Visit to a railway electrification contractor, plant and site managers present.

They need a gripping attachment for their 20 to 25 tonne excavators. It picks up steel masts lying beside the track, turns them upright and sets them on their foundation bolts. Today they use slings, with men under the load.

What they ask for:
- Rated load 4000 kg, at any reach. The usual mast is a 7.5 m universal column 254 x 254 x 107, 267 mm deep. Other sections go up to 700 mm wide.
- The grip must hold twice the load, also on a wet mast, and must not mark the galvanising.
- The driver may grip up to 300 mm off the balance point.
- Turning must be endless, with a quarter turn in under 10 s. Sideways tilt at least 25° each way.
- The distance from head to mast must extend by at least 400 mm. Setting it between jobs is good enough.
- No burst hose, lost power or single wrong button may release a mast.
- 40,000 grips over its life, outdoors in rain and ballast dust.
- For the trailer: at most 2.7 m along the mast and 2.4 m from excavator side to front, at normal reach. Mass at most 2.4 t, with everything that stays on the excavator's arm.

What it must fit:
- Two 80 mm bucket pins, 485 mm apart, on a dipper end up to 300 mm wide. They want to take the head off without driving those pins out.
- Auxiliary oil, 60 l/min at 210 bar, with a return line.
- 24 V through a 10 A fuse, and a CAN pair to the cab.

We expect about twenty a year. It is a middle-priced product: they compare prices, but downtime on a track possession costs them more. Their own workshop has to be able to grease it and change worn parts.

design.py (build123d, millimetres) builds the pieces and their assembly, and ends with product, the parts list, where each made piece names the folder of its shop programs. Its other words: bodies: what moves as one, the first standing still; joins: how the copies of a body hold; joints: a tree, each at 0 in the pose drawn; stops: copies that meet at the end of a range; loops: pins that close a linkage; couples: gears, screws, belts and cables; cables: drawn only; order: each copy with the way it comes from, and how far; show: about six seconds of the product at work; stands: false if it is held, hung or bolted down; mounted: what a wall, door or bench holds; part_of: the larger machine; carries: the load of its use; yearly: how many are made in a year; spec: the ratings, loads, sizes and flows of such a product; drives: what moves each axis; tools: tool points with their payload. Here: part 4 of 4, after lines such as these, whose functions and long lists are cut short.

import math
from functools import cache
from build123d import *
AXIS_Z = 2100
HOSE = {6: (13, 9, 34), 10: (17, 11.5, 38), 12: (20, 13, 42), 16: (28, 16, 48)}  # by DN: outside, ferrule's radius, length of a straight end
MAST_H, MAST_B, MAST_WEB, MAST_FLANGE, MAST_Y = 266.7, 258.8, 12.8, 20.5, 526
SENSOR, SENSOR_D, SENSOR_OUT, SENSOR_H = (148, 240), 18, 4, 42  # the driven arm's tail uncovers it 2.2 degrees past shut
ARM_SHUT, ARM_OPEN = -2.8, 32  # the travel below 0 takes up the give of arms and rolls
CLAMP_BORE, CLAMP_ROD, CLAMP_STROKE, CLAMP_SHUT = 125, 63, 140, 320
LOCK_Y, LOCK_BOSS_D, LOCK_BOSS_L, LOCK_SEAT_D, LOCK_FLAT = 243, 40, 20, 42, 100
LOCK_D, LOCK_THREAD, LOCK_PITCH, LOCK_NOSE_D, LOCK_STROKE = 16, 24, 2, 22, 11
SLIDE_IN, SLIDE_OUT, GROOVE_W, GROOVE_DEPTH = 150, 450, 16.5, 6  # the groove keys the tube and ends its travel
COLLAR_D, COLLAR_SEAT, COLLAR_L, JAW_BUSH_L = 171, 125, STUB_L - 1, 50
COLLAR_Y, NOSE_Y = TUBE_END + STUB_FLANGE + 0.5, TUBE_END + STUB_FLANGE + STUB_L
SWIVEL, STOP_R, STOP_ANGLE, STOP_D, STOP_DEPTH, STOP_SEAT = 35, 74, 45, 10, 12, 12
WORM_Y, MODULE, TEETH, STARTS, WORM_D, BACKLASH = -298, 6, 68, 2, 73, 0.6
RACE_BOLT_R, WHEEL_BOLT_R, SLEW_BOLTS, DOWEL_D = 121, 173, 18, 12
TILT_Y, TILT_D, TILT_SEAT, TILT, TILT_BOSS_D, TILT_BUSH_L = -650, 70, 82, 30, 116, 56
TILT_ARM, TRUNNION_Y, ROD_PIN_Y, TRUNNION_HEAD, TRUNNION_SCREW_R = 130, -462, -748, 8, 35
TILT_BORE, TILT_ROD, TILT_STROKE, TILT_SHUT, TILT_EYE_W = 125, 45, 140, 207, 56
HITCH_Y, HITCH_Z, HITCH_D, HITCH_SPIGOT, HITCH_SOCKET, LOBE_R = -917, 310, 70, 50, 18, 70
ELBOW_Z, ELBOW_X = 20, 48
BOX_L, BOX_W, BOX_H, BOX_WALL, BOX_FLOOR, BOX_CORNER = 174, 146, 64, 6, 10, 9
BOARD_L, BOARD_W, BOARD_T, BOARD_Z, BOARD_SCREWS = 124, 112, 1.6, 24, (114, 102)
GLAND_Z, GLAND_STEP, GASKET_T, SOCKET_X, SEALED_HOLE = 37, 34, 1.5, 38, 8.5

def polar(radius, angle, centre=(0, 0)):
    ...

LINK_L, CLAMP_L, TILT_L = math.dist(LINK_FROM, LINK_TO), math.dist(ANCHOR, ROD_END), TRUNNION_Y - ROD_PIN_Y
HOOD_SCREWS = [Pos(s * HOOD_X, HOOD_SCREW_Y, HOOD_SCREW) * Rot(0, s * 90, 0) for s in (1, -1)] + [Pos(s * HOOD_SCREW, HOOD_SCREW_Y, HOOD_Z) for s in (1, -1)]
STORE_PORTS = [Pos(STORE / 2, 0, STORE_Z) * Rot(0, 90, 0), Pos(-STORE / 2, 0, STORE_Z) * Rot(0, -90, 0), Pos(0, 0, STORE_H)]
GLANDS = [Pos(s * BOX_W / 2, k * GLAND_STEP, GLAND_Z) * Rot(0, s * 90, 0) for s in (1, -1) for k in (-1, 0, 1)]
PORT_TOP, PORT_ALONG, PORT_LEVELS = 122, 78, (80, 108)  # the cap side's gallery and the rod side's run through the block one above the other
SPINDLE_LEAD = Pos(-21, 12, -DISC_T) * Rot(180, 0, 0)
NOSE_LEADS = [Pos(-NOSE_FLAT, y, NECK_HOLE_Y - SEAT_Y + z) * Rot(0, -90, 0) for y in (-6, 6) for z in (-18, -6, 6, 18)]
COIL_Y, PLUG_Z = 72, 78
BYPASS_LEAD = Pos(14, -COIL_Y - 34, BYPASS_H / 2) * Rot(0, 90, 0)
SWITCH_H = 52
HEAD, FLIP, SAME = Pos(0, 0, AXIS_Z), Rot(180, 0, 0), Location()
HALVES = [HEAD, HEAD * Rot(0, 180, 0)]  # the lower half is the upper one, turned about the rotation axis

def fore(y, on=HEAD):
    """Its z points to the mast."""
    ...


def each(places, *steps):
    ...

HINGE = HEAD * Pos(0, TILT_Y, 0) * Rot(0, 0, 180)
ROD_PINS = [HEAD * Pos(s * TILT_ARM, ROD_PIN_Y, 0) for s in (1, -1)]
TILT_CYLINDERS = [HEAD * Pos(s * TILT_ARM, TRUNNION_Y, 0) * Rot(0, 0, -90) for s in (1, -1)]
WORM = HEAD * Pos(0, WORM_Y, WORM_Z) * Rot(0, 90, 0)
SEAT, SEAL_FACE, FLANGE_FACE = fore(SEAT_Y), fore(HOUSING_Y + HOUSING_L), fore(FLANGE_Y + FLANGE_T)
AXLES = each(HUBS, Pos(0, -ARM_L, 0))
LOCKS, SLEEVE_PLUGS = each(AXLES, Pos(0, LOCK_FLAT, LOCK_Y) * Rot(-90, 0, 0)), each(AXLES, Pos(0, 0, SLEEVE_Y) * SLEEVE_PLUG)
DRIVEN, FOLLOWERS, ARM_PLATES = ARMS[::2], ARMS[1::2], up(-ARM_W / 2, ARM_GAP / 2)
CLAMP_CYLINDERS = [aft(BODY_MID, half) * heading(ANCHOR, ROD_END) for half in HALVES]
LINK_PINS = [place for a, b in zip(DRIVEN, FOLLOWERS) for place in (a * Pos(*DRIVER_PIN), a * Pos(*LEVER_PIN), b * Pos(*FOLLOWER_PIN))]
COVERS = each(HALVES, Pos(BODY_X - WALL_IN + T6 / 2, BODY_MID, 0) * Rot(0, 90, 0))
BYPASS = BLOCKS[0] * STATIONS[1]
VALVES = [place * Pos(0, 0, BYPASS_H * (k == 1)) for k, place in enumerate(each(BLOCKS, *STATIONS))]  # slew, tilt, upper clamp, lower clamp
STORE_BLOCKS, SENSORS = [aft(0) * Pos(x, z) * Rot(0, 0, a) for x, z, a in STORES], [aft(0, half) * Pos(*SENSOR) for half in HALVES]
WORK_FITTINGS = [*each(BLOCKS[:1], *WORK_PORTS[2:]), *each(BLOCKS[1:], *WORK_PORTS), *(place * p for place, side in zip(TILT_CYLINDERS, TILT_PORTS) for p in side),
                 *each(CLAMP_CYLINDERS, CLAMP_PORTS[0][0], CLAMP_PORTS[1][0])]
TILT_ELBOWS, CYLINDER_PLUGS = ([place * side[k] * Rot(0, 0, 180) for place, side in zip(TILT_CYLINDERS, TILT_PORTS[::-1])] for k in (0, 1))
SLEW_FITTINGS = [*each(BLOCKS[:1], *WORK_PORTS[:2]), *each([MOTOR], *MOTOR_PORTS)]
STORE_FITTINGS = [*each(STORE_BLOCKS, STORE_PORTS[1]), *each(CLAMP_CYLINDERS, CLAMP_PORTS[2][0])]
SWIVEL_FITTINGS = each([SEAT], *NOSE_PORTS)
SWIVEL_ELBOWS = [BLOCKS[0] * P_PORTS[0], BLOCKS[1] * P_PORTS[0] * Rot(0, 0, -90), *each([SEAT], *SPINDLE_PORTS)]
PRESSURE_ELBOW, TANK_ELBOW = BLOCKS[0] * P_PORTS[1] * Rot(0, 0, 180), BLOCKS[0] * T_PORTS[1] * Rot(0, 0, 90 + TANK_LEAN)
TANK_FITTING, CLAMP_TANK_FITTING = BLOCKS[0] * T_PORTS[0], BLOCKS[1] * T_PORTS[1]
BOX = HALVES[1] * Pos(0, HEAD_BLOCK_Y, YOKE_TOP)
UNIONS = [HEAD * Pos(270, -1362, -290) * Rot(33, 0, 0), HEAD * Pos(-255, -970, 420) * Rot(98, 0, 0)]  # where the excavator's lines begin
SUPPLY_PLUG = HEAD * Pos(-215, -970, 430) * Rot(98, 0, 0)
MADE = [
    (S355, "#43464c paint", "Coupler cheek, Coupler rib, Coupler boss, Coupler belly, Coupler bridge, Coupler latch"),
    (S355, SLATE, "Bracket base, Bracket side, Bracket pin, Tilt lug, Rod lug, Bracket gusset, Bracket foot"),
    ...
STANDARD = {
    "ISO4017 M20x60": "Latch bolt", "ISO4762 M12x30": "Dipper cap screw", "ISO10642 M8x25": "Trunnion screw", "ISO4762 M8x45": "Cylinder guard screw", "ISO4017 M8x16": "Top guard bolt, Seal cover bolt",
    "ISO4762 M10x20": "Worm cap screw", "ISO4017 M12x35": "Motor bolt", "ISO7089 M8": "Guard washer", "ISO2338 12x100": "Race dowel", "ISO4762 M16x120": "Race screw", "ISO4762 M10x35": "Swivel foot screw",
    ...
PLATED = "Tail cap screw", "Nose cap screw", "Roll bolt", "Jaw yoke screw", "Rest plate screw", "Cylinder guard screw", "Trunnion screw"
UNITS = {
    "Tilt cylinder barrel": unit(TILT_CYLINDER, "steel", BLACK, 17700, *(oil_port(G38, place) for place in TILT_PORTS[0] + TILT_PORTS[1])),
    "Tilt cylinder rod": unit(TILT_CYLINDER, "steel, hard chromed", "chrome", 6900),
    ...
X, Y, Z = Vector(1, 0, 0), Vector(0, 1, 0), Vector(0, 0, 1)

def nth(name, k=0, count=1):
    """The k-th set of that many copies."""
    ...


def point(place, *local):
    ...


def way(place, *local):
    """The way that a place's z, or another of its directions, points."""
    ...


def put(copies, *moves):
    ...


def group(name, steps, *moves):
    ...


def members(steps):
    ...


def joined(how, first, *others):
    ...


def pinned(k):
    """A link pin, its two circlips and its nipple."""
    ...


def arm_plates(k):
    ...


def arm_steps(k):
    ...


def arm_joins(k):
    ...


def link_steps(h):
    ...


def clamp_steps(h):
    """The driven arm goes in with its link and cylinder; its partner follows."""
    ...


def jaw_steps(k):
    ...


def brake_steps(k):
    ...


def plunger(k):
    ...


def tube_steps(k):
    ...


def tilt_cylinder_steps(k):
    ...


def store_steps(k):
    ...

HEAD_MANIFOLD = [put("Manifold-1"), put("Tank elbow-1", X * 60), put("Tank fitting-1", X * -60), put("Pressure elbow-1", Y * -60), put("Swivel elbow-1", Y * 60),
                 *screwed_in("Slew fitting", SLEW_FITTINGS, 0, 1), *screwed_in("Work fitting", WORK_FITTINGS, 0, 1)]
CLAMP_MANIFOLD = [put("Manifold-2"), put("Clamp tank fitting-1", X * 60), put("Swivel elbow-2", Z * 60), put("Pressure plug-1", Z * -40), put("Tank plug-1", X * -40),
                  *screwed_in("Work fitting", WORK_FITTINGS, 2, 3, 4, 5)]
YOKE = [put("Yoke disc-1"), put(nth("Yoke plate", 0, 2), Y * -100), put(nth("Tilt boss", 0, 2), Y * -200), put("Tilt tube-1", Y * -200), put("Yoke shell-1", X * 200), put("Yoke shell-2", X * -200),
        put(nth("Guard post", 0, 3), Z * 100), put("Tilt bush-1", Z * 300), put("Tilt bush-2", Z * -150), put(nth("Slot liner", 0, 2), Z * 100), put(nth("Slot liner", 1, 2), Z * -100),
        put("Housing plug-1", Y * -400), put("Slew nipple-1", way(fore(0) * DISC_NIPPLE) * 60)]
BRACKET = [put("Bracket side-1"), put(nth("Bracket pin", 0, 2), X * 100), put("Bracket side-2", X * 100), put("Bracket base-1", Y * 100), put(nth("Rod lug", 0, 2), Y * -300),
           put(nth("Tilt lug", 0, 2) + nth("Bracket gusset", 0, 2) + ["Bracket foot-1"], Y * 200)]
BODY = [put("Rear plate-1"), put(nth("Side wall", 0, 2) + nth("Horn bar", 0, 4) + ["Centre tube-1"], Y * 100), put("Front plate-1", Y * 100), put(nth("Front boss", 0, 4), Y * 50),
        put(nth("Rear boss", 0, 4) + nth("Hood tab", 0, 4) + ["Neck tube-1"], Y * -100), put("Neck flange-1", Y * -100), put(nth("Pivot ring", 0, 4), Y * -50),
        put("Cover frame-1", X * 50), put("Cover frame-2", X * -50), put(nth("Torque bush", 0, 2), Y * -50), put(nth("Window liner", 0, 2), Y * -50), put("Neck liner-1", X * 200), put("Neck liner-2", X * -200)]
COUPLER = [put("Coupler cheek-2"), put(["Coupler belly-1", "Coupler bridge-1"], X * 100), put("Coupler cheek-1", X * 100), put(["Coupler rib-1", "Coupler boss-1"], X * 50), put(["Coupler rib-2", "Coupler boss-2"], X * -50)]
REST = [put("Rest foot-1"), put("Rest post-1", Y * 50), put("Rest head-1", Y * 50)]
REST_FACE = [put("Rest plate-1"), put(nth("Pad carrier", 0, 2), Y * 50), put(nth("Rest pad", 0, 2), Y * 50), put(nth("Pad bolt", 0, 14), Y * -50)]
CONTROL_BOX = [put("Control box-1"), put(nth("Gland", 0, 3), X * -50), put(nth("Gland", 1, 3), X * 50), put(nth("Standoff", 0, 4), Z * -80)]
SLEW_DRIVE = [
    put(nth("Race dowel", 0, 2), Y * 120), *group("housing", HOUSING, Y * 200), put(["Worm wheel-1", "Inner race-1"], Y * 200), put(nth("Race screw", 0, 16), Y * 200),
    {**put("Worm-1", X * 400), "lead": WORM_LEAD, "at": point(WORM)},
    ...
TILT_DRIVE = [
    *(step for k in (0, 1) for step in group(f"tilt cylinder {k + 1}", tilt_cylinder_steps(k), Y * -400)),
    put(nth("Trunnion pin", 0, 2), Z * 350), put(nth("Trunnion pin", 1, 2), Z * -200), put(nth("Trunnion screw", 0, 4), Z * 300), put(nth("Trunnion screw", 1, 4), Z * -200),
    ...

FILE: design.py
HEAD_VALVES = [
    *group("head manifold", HEAD_MANIFOLD, Z * 300), put(nth("Manifold screw", 0, 4), Z * 300), put("Bypass valve-1", Z * 200), put(nth("Valve", 0, 2), Z * 200),
    put(nth("Valve screw", 0, 4) + nth("Bypass screw", 0, 4), Z * 200),
    *group("control box", CONTROL_BOX, Z * -300), put(nth("Bonded seal", 0, 4), Z * -300), put(nth("Control box screw", 0, 4), Z * -300),
    put("Driver board-1", Z * -300), put(nth("Board screw", 0, 4), Z * -300),
    put("Box gasket-1", Z * -200), put("Box lid-1", Z * -200), put(nth("Lid screw", 0, 4), Z * -200), put("Top guard-1", Z * 100), put(nth("Top guard bolt", 0, 3), Z * 100)]
CLAMP_VALVES = [
    *group("clamp manifold", CLAMP_MANIFOLD, Y * -30, Z * 400), put(nth("Manifold screw", 1, 4), Y * -100, Z * 400), put(nth("Valve", 1, 2), Y * -20, Z * 400),
    put(nth("Valve screw", 1, 4) + nth("Valve screw", 2, 4), Y * -52, Z * 400),
    *(step for k in (0, 1) for step in group(f"accumulator {k + 1}", store_steps(k), Y * -30, Z * -400)), put(nth("Accumulator block screw", 0, 4), Y * -125, Z * -400)]
FRAME = [
    *group("body", BODY, Y * 400),
    *(put(nth("Neck bolt", k), Y * 52, way(fore(0), *polar(900, 360 * k / SLEW_BOLTS), 0)) for k in range(SLEW_BOLTS)), put(nth("Swivel drive screw", 0, 2), Y * 500),
    put(nth("Swivel fitting", 0, 2), X * 400), *CLAMP_VALVES]

COVERINGS = [
    *(put(nth("Travel sensor", h), Y * -40, way(HALVES[h], 1, 0, 0) * 400) for h in (0, 1)),
    *(put(nth("Hood", h), Y * -21.5, way(HALVES[h]) * 1200) for h in (0, 1)),
    *(put(nth("Hood bolt", n), way(place) * 20, Y * -30, X * math.copysign(700, place.position.X)) for n, place in enumerate(each(HALVES, *HOOD_SCREWS))),
    put(nth("Grease nipple", 0, 4), Y * -60), *(put(nth(name, h, count), way(COVERS[h]) * 400) for h in (0, 1) for name, count in (("Access cover", 1), ("Access cover bolt", 4))),
    *group("rest", REST, Y * 300), *(put(nth("Rest foot bolt", k), Y * 60, way(fore(0), *polar(900, 60 * k), 0)) for k in range(6)),
    *group("rest face", REST_FACE, Y * 300), *(put(nth("Rest plate screw", k), Y * -30, way(fore(0), *polar(900, 30 + 60 * k), 0)) for k in range(6))]
HITCH = [
    {"group": "coupler", "steps": COUPLER},
    {**put("@coupler", way(Rot(-15, 0, 0)) * -90, Y * -400), "turn": {"at": point(HEAD, 0, HITCH_Y, HITCH_Z), "axis": list(X), "angle": -15}},
    put("Coupler latch-1", Z * -400), put(nth("Latch bolt", 0, 2), Y * -400), put(nth("Dipper pin", 0, 2), X * 900), put(nth("Dipper lock screw", 0, 4), Y * -200),
    *(put([c for k in (side, side + 2) for c in nth(name, k, count)], X * (600 - 1200 * side)) for name, count in (("Dipper cap", 1), ("Dipper cap screw", 3)) for side in (0, 1))]

JOINS = [
    *joined("weld", "Yoke disc-1", *nth("Yoke plate", 0, 2), *nth("Yoke shell", 0, 2)), *joined("weld", "Yoke plate-1", *nth("Guard post", 0, 3)),
    *joined("weld", "Tilt tube-1", *nth("Tilt boss", 0, 2)),
    *(j for k in (0, 1) for j in ([*nth("Yoke plate", k), *nth("Tilt boss", k), "weld"], [*nth("Yoke plate", k), *nth("Tilt bush", k), "press"], *joined("glue", *nth("Yoke plate", k), *nth("Slot liner", k, 2)))),
    *joined("press", "Yoke disc-1", *nth("Race dowel", 0, 2)), *joined("press", "Neck flange-1", *nth("Torque bush", 0, 2)),
    *joined("glue", "Neck tube-1", *nth("Neck liner", 0, 2)), *joined("glue", "Rear plate-1", *nth("Window liner", 0, 2)),
    *([*nth("Rear boss", k), *nth("Pivot ring", k), "weld"] for k in range(4)), *([*nth("Side wall", k), *nth("Cover frame", k), "weld"] for k in (0, 1)),
    *joined("weld", "Housing ring-1", "Housing back-1", "Worm barrel-1"), ["Seal cover-1", "Slew seal-1", "press"],
    *(j for k in (0, 1) for j in joined("weld", *nth("Cylinder guard", k), *nth("Guard nut", k, 4))),
    *joined("press", "Worm-1", *nth("Worm bearing cone", 0, 2)),
    *joined("weld", "Bracket base-1", *nth("Bracket side", 0, 2), *nth("Tilt lug", 0, 2), *nth("Rod lug", 0, 2), *nth("Bracket gusset", 0, 2), "Bracket foot-1"),
    *(j for side in nth("Bracket side", 0, 2) for j in joined("weld", side, *nth("Bracket pin", 0, 2), *nth("Rod lug", 0, 2))),
    *(j for k in (0, 1) for j in joined("weld", *nth("Coupler cheek", k), "Coupler belly-1", "Coupler bridge-1", *nth("Coupler rib", k), *nth("Coupler boss", k))),
    *joined("weld", "Rear plate-1", *nth("Side wall", 0, 2), *nth("Horn bar", 0, 4), *nth("Rear boss", 0, 4), *nth("Hood tab", 0, 4), "Neck tube-1"), ["Neck tube-1", "Neck flange-1", "weld"],
    *joined("weld", "Front plate-1", *nth("Side wall", 0, 2), *nth("Horn bar", 0, 4), *nth("Front boss", 0, 4)), *joined("weld", "Rest post-1", "Rest foot-1", "Rest head-1"),
    *joined("weld", "Centre tube-1", "Rear plate-1", "Front plate-1"),
    *([*nth("Pad carrier", k), *nth("Rest pad", k), "glue"] for k in (0, 1)), *([*nth("Roll core", k), *nth("Roll tyre", k), "glue"] for k in range(16)),
    *(j for h in (0, 1) for j in joined("press", *nth("Link", h), *nth("Link bush", h, 4))),
    *(j for name, clip, count in (("Link pin", "Link circlip", 6), ("Rod pin", "Rod circlip", 2)) for k in range(count) for j in joined("snap", *nth(name, k), *nth(clip, k, 2))),
    *joined("press", "Rod lug-1", *nth("Rod pin", 0, 2)), *([arm_plates(2 * (k // 3) + k % 3 // 2)[1], *nth("Link pin", k), "press"] for k in range(6)),
    *(j for k in range(4) for j in (
        *arm_joins(k), *joined("weld", *nth("Tube", k), *nth("Tail plug", k), *nth("Jaw stub", k)), *joined("press", *nth("Nose cap", k), *nth("Stop pin", k)),
        *joined("weld", *nth("Jaw yoke", k), *nth("Jaw collar", k), *nth("Jaw tube", k, 2)), *([t, p, "weld"] for t in nth("Jaw tube", k, 2) for p in nth("Jaw plate", k, 2)),
        *joined("press", *nth("Jaw collar", k), *nth("Jaw bush", k, 2)))),
]

PAYLOAD, LEVELS = 4000, ("upper", "lower")
LIMBS = [f"{level} {kind}" for level in LEVELS for kind in ("driven", "follower")]
WORM_BODY = ["Worm-1", *nth("Worm bearing cone", 0, 2), "Slew motor shaft-1"]
TURNING = ["Worm wheel-1", "Swivel rotor-1"]
BODIES = {
    "bracket": members(BRACKET),
    "yoke": [c for c in members(YOKE + SLEW_DRIVE + HEAD_VALVES) if c not in WORM_BODY + TURNING] + nth("Trunnion pin", 0, 4) + nth("Trunnion screw", 0, 8) + nth("Trunnion nipple", 0, 4)
            + nth("Cylinder guard", 0, 2) + nth("Guard nut", 0, 8) + nth("Guard washer", 0, 8) + nth("Cylinder guard screw", 0, 8),
    "worm": WORM_BODY,
    # Only the rolls' friction holds the mast (4 x 44 kN x 0.7, three times the rated load when dry); it counts with the frame
    "frame": TURNING + members(FRAME + COVERINGS) + nth("Pivot pin", 0, 4) + nth("Anchor pin", 0, 2) + nth("Anchor nipple", 0, 2) + nth("Keeper", 0, 6) + nth("Keeper bolt", 0, 12) + ["Mast-1"],
    **{f"tilt barrel {k + 1}": [c for c in members(tilt_cylinder_steps(k)) if c not in nth("Tilt cylinder rod", k)] for k in (0, 1)},
    **{f"tilt rod {k + 1}": nth("Tilt cylinder rod", k) for k in (0, 1)},
    **{f"{level} barrel": nth("Clamp cylinder barrel", h) + nth("Work fitting", 5 + h, 2) + nth("Accumulator fitting", 2 + h) for h, level in enumerate(LEVELS)},
    **{f"{level} rod": nth("Clamp cylinder rod", h) for h, level in enumerate(LEVELS)},
    **{f"{level} link": members(link_steps(h)) for h, level in enumerate(LEVELS)},
    **{f"{limb} arm": members(arm_steps(k) + [s for n in ((2,) if k % 2 else (0, 1)) for s in pinned(3 * (k // 2) + n)]) + nth("Lock plunger body", k) for k, limb in enumerate(LIMBS)},
    **{f"{limb} lock": nth("Lock plunger pin", k) for k, limb in enumerate(LIMBS)},
    **{f"{limb} tube": [c for c in members(tube_steps(k)) if c not in members(jaw_steps(k) + brake_steps(k)) + plunger(k)] for k, limb in enumerate(LIMBS)},
    **{f"{limb} jaw": members(jaw_steps(k) + brake_steps(k)) for k, limb in enumerate(LIMBS)},
    "supply union": ["Inlet filter-1"], "return union": ["Hose union-1"], "supply plug": ["Supply plug-1"],
}


def joint(name, kind, on, moves, place, axis, limits=None, **more):
    return {"name": name, "type": kind, "on": on, "moves": moves, "at": point(place), "axis": list(axis), **({"range": limits} if limits else {}), **more}


JOINTS = [joint("tilt", "hinge", "bracket", "yoke", HINGE, Z, [-TILT, TILT]), joint("rotate", "hinge", "yoke", "frame", fore(WORM_Y), Y), joint("worm", "hinge", "yoke", "worm", WORM, X)]
LOOPS, STOPS = [], [{"joint": "tilt", "at": end, "between": ["Yoke plate-1", "Bracket base-1"]} for end in (-TILT, TILT)]
for k, place in enumerate(TILT_CYLINDERS):
    JOINTS += [joint(f"tilt trunnion {k + 1}", "hinge", "yoke", f"tilt barrel {k + 1}", place, Z),
               joint(f"tilt stroke {k + 1}", "slide", f"tilt barrel {k + 1}", f"tilt rod {k + 1}", place, -Y, [TILT_SHUT - TILT_L, TILT_SHUT + TILT_STROKE - TILT_L])]
    LOOPS += [{"between": [f"tilt rod {k + 1}", "bracket"], "at": point(ROD_PINS[k]), "axis": list(Z)}]
for h, level in enumerate(LEVELS):
    place = CLAMP_CYLINDERS[h]
    JOINTS += [joint(f"{level} clamp", "hinge", "frame", f"{level} driven arm", DRIVEN[h], Y, [ARM_SHUT, ARM_OPEN]),
               joint(f"{level} follower", "hinge", "frame", f"{level} follower arm", FOLLOWERS[h], -Y),
               joint(f"{level} link", "hinge", f"{level} driven arm", f"{level} link", LINK_PINS[3 * h], Y),
               joint(f"{level} anchor", "hinge", "frame", f"{level} barrel", place, Y),
               joint(f"{level} stroke", "slide", f"{level} barrel", f"{level} rod", place, way(place, 1, 0, 0), [CLAMP_SHUT - CLAMP_L, CLAMP_SHUT + CLAMP_STROKE - CLAMP_L])]
    LOOPS += [{"between": [f"{level} link", f"{level} follower arm"], "at": point(LINK_PINS[3 * h + 2]), "axis": list(Y)},
              {"between": [f"{level} rod", f"{level} driven arm"], "at": point(LINK_PINS[3 * h + 1]), "axis": list(Y)}]
for k, limb in enumerate(LIMBS):
    opened = {f"{LEVELS[k // 2]} clamp": 15}
    unlocked = {**opened, f"{limb} lock": LOCK_STROKE}
    JOINTS += [joint(f"{limb} lock", "slide", f"{limb} arm", f"{limb} lock", LOCKS[k], way(LOCKS[k]), [0, LOCK_STROKE], holds_by=plunger(k)),
               joint(f"{limb} reach", "slide", f"{limb} arm", f"{limb} tube", AXLES[k] * Pos(0, 0, LOCK_Y), Y, [-SLIDE_IN, SLIDE_OUT], holds_by=nth("Lock plunger pin", k) + nth("Tube", k), after=unlocked),
               joint(f"{limb} swivel", "hinge", f"{limb} tube", f"{limb} jaw", AXLES[k] * Pos(0, 0, COLLAR_Y + COLLAR_L / 2), Y * (1 if k % 2 else -1), [-SWIVEL, SWIVEL],
                     holds_by=nth("Brake plug", k) + nth("Jaw stub", k), after=opened)]
    STOPS += [{"joint": f"{limb} reach", "at": end, "between": nth("Tube", k) + nth("Lock plunger pin", k)} for end in (-SLIDE_IN, SLIDE_OUT)]
    STOPS += [{"joint": f"{limb} lock", "at": end, "between": plunger(k)} for end in (0, LOCK_STROKE)]
    STOPS += [{"joint": f"{limb} swivel", "at": end, "between": nth("Jaw collar", k) + nth("Stop pin", k)} for end in (-SWIVEL, SWIVEL)]
LINE_ENDS = {"supply union": UNIONS[0], "return union": UNIONS[1], "supply plug": SUPPLY_PLUG}  # each hangs on its hose or cable
JOINTS += [joint(name, "ball", "bracket", name, place, way(place), slack=True) for name, place in LINE_ENDS.items()]


def port(body, place, *local):
    """Where a hose or cable ends, and the way that it leaves."""
    return [(body, place * Pos(*local or (0, 0, 0)))]


def line(d, first, last, *through):
    """From port to port, by way of points on the first one's body or on the body that a point names."""
    free = [(p[3] if len(p) > 3 else first[0][0], Vector(*p[:3]) + Z * AXIS_Z) for p in through]
    points = [first[-1][1].position, *(p for _, p in free), last[-1][1].position]
    legs = [(b - a) / (b - a).length ** 2 for a, b in zip(points, points[1:])]
    stations = [*((body, place.position, way(place)) for body, place in first), *((*s, (a + b).normalized()) for s, a, b in zip(free, legs, legs[1:])),
                *((body, place.position, -way(place)) for body, place in last[::-1])]
    return {"d": d, "finish": "black rubber", "through": [[body, [round(v, 2) for v in p], [round(v, 3) for v in w]] for body, p, w in stations]}


def hose(dn, *run):
    return line(HOSE[dn][0], *run)


def straight(body, place, dn):
    return port(body, place, 0, 0, HOSE[dn][2])


def angled(body, place):
    return port(body, place * Pos(0, 0, ELBOW_Z) * Rot(0, 90, 0), 0, 0, ELBOW_X)


ON_BLOCK, BARRELS = ["yoke", "frame"], [f"{level} barrel" for level in LEVELS]
PRESSURE = [angled("yoke", PRESSURE_ELBOW), *(angled(body, place) for body, place in zip(("yoke", "frame", "yoke"), SWIVEL_ELBOWS))]
TANK = [straight("yoke", TANK_FITTING, 16), angled("yoke", TANK_ELBOW), straight("frame", CLAMP_TANK_FITTING, 12), angled("yoke", SWIVEL_ELBOWS[3])]
THROUGH = [straight("frame", place, 12) for place in SWIVEL_FITTINGS]
TILT_FEED = [angled(f"tilt barrel {k + 1}", place) for k, place in enumerate(TILT_ELBOWS)]
CROSS_BOW = 18  # the two hoses between the tilt cylinders bow apart where they cross; that is their slack as the barrels swing
CROSSINGS = [(0, TRUNNION_Y - PORT_ALONG + s * CROSS_BOW, sum(PORT_LEVELS) / 2, "yoke") for s in (1, -1)]
SLEW = [straight("yoke", place, 12) for place in SLEW_FITTINGS]
WORK = [straight(body, place, 10) for body, place in zip(["yoke"] * 2 + ["frame"] * 4 + ["tilt barrel 1"] * 2 + ["tilt barrel 2"] * 2 + BARRELS[:1] * 2 + BARRELS[1:] * 2, WORK_FITTINGS)]
STORED = [straight(body, place, 6) for body, place in zip(["frame"] * 2 + BARRELS, STORE_FITTINGS)]
COILS = [port(ON_BLOCK[k // 2], valve * Rot(0, 0, a) * Pos(0, COIL_Y + 4, PLUG_Z - 12) * Rot(-90, 0, 0)) for k, valve in enumerate(VALVES) for a in (0, 180)]
BYPASS_ENDS = port("yoke", VALVES[1] * Pos(14, 10 - COIL_Y, PLUG_Z - 12) * Rot(0, 90, 0)), port("yoke", BYPASS * BYPASS_LEAD)
SWITCHES = [*(port("frame", block * STORE_PORTS[2] * Pos(0, 0, SWITCH_H - 7) * Rot(0, -90, 0), 0, 0, 7) for block in STORE_BLOCKS), *(port("frame", place, 0, 0, SENSOR_H) for place in SENSORS)]
SOCKETS = [[("yoke", BOX * gland * Pos(*p)) for p in ((math.copysign(GLAND_Z - BOARD_Z - BOARD_T - 4, gland.position.X), 0, SOCKET_X - BOX_W / 2), (0, 0, -8), (0, 0, 25))] for gland in GLANDS]
SPINDLE, NOSE = port("yoke", SEAT * SPINDLE_LEAD), [port("frame", SEAT * place) for place in NOSE_LEADS]
CARRIER = [[(name, place * FLIP * Pos(0, 0, z)) for z in (-length, 0)] for (name, place), length in zip(LINE_ENDS.items(), (50, 50, 56))]

# Oil: 60 l/min from the excavator's auxiliary circuit, whose relief valve is set to 210 bar, through the inlet filter to the head manifold, and on through the swivel to the clamp manifold.
#   The bypass valve lets all of it back to tank until an axis is moved, and then only what that axis doesn't take.
#   Head valve 1 feeds the slew motor, whose brake a spring closes when the pressure falls; head valve 2 feeds both tilt cylinders;
#   clamp valves 1 and 2 feed the upper and the lower cylinder, each held at 160 bar by its own pilot check valve, relief valve and accumulator.
#   The hoses are compact two-wire braid: DN16, DN12, DN10 and DN6 bend to a third of the SAE radius: 70, 60, 45 and 35.
# Rails: 24 V 6.4 A from the excavator's battery and its 10 A fuse, by the 8-core supply cable (1 mm2) to J1 of the driver board.
#   Logic 24 V, 0.15 A, fuse F1, feeds the pressure switches, the travel sensors and the 5 V 1 A converter U1 for the controller U2 and the CAN transceiver U3.
#   The TVS array D13 guards both CAN lines where they come in at J1.
#   Coil 24 V, 6.25 A, fuse F2, comes back through the cab's stop button and safety lever: when they open, the spools centre, the brake closes and the clamps stay locked.
#   Release 24 V, 2.5 A, fuse F3, goes on from there through both release buttons in series. It alone feeds the two coils that open the clamps, so no fault of a switch,
#   a core or the controller opens one; the controller reads this rail back, and warns if it is live without the buttons or is pulled to earth.
# Loads: nine valve coils of 24 V 1.25 A, one of each valve at a time, each pulsed by its low-side switch (Q1 to Q9), with a flyback diode.
#   J2 to J5 and four cables (0.75 mm2) reach the slew and tilt coils; the third core of J5's runs on from the tilt valve's plug to the bypass valve.
#   J6, a 12-core cable (0.34 mm2) and the slip ring reach the four clamp coils, both pressure switches and both travel sensors.
#   The grip lamp goes out by CAN, and lights only while each clamp has its pressure and has travel left.
CABLES = [
    hose(16, CARRIER[0], PRESSURE[0], (300, -1290, -410, "bracket"), (350, -1156, -523, "bracket"), (400, -914, -566, "bracket"), (420, -598, -469, "yoke"),
         (420, -426, -304, "yoke"), (400, -368, -76, "yoke"), (326, -394, 119, "yoke"), (252, -465, 281, "yoke"), (119, -546, 362, "yoke"), (33, -561, 324, "yoke")),  # supply, from the excavator
    hose(16, TANK[0], CARRIER[1], (-231, -561, 249), (-270, -579, 262), (-311, -820, 372, "bracket"), (-302, -846, 394, "bracket")),  # return
    hose(12, PRESSURE[1], PRESSURE[3]),  # pressure to the swivel
    hose(12, TANK[1], TANK[3]),  # tank from the swivel
    hose(12, SLEW[0], SLEW[2], (-181, -453, 247), (-335, -506, 231), (-376, -488, 228)),  # slew motor
    hose(12, SLEW[1], SLEW[3], (128, -466, 258), (153, -481, 301), (145, -489, 342), (94, -487, 386),
         (-2, -452, 384), (-136, -422, 345), (-228, -468, 308), (-323, -509, 281), (-379, -490, 267)),
    hose(10, WORK[1], TILT_FEED[0], (149, -529, 216)),  # tilt cylinders
    hose(10, WORK[0], TILT_FEED[1], (-149, -529, 216)),
    hose(10, WORK[6], WORK[9], CROSSINGS[0]),  # cap side of each to the rod side of the other
    hose(10, WORK[7], WORK[8], CROSSINGS[1]),
    hose(12, THROUGH[0], PRESSURE[2], (137, -45, 10), (214, -40, 85), (215, -29, 189), (144, -21, 269)),  # swivel to the clamp manifold
    hose(12, THROUGH[1], TANK[2], (139, -78, 14), (198, -72, 72), (174, -50, 183)),
    hose(10, WORK[2], WORK[10], (-163, -80, 214), (-216, -63, 129), (-219, -53, 110)),  # upper clamp
    hose(10, WORK[3], WORK[11], (145, -66, 278), (141, -56, 343), (44, -40, 382), (-64, -39, 324), (-161, -61, 217), (-190, -52, 106), (-184, -34, 86)),
    hose(6, STORED[0], STORED[2], (-135, -55, -161), (-193, -61, -48), (-192, -23, 10)),
    hose(10, WORK[5], WORK[12], (174, -97, 106), (184, -96, 45), (189, -36, -46)),  # lower clamp
    hose(10, WORK[4], WORK[13], (-170, -122, 114), (-159, -156, 15), (-86, -137, -125), (29, -141, -154), (141, -106, -111), (166, -41, -74)),
    hose(6, STORED[1], STORED[3], (157, -62, -251), (223, -83, -145), (215, -48, -58), (208, -30, -44)),
    line(8, SOCKETS[2], CARRIER[2], (-227, -454, -205), (-292, -471, -119), (-299, -524, 99), (-282, -589, 307), (-269, -761, 407, "bracket"), (-243, -859, 443, "bracket")),  # supply and CAN
    line(7, SOCKETS[1], COILS[0], (-158, -505, -204), (-195, -537, -156), (-226, -536, 0), (-198, -539, 157), (-176, -486, 295)),  # slew and tilt coils
    line(7, SOCKETS[0], COILS[3], (-149, -528, -200), (-186, -546, -155), (-221, -550, 0), (-187, -556, 160), (-159, -543, 318)),
    line(7, SOCKETS[4], COILS[1], (158, -506, -202), (194, -536, -157), (227, -535, -1), (198, -542, 159), (194, -499, 269), (131, -455, 318)),
    line(7, SOCKETS[3], COILS[2], (150, -533, -201), (186, -550, -156), (221, -548, 1), (186, -553, 157), (158, -506, 329)),
    line(6, BYPASS_ENDS[0], BYPASS_ENDS[1], (-77, -590, 344), (-103, -558, 290)),  # and on to the bypass valve
    line(8, SOCKETS[5], SPINDLE, (146, -470, -219), (168, -518, -203), (148, -539, -149), (80, -514, -89), (-2, -448, -27)),  # to the slip ring
    line(6, NOSE[3], COILS[4], (-128, -54, 20), (-176, -88, 92), (-174, -116, 158)),  # slip ring to the clamp coils
    line(6, NOSE[2], COILS[7], (-130, -64, 17), (-158, -108, 72), (-123, -144, 171)),
    line(6, NOSE[1], COILS[5], (-127, -72, 17), (-157, -99, 37), (-69, -146, 140), (56, -150, 143), (119, -144, 164)),
    line(6, NOSE[0], COILS[6], (-131, -77, 8), (-156, -119, 31), (14, -161, 174), (54, -158, 133), (162, -162, 121)),
    line(6, NOSE[5], SWITCHES[0], (-129, -64, -14), (-150, -85, -95), (-56, -110, -176)),  # to the pressure switches
    line(6, NOSE[4], SWITCHES[1], (-140, -76, -24), (-135, -93, -93), (-36, -121, -167), (32, -119, -260)),
    line(6, NOSE[7], SWITCHES[2], (-125, -46, 7), (-152, -54, 36), (-73, -94, 132), (55, -112, 150), (134, -105, 198)),  # and to the travel sensors
    line(6, NOSE[6], SWITCHES[3], (-130, -55, -19), (-171, -75, -99), (-155, -88, -211)),
]

product = {
    "name": "Excavator mast manipulator",
    "yearly": 20,
    "part_of": "excavator",
    "stands": False,
    "mounted": nth("Dipper pin", 0, 2),
    "pieces": {
        **{name: {"folder": name.lower().replace(" ", "_"), "material": material, "finish": finish} for material, finish, names in MADE for name in names.split(", ")},
        **{name: {"bought": size, **({"finish": "zinc steel"} if name in PLATED else {})} for size, names in STANDARD.items() for name in names.split(", ")},
        **UNITS,
    },
    "bodies": BODIES,
    "joins": JOINS,
    "joints": JOINTS,
    "stops": STOPS,
    "loops": LOOPS,
    # The motor turns the worm, and the worm the wheel; the ratio is stated from the wheel's side
    "couples": [{"follows": "worm", "drive": "rotate", "ratio": -TEETH / STARTS, "between": ["Worm-1", "Worm wheel-1"]}],
    "drives": [
        {"joint": "tilt", "by": ["Tilt cylinder barrel-1", "Tilt cylinder rod-1"], "rated": 52000, "peak": 63000, "speed": 8, "brake": True},
        {"joint": "rotate", "by": ["Slew motor-1", "Slew motor shaft-1"], "rated": 18000, "peak": 20000, "speed": 17, "brake": True},  # 1100 N m x 34 x 0.48; the speed is at 50 l/min
        # At the relief valve's 160 bar, for both arms and near shut (32000 wide open); the pilot check valve is the brake
        *({"joint": f"{level} clamp", "by": nth("Clamp cylinder barrel", h) + nth("Clamp cylinder rod", h), "rated": 49000, "peak": 49000, "speed": 8, "brake": True}
          for h, level in enumerate(LEVELS)),
    ],
    "tools": [{"on": "Rest plate-1", "at": point(HEAD, 0, MAST_Y + MAST_B / 2, 0), "payload_kg": PAYLOAD}],
    "cables": CABLES,
    # Each weldment is bored and painted before its bushes and seals go in, and the hoses go on before guards and hood; here welding and fitting are one run
    "order": [*YOKE, *SLEW_DRIVE, *TILT_DRIVE, *HEAD_VALVES, *FRAME, *clamp_steps(0), *clamp_steps(1), *COVERINGS, *(step for k in range(4) for step in tube_steps(k)), *HITCH,
              put(["Inlet filter-1", "Hose union-1", "Supply plug-1"], Y * -500), put("Mast-1", Y * 500)],
    "show": [
        {"move": {"upper clamp": ARM_OPEN, "lower clamp": ARM_OPEN}, "seconds": 1.2},
        {"move": {"upper clamp": 0, "lower clamp": 0}, "seconds": 1.2},
        {"move": {"rotate": 90}, "seconds": 1.6},
        {"move": {"tilt": 20}, "seconds": 0.8},
        {"move": {"tilt": -20}, "seconds": 1.2},
        {"move": {"tilt": 0, "rotate": 0}, "seconds": 1.6},
    ],
    "carries": [{"on": nth("Roll tyre", 0, 16) + nth("Rest pad", 0, 2), "newtons": PAYLOAD * 9.81}],
    "spec": {
        "grams": 1900000,
        "volts": 24,
        "flows": [  # through the head manifold's galleries, toward the swivel and back
            {"of": "oil", "bar": 210, "in": point(PRESSURE_ELBOW, ELBOW_X - 2, 0, ELBOW_Z), "out": point(SWIVEL_ELBOWS[0], ELBOW_X - 2, 0, ELBOW_Z), "bore": 9},
            {"of": "oil", "bar": 20, "in": point(TANK_ELBOW, ELBOW_X - 2, 0, ELBOW_Z), "out": point(TANK_FITTING, 0, 0, HOSE[16][2] - 2), "bore": 12},
        ],
    },
}
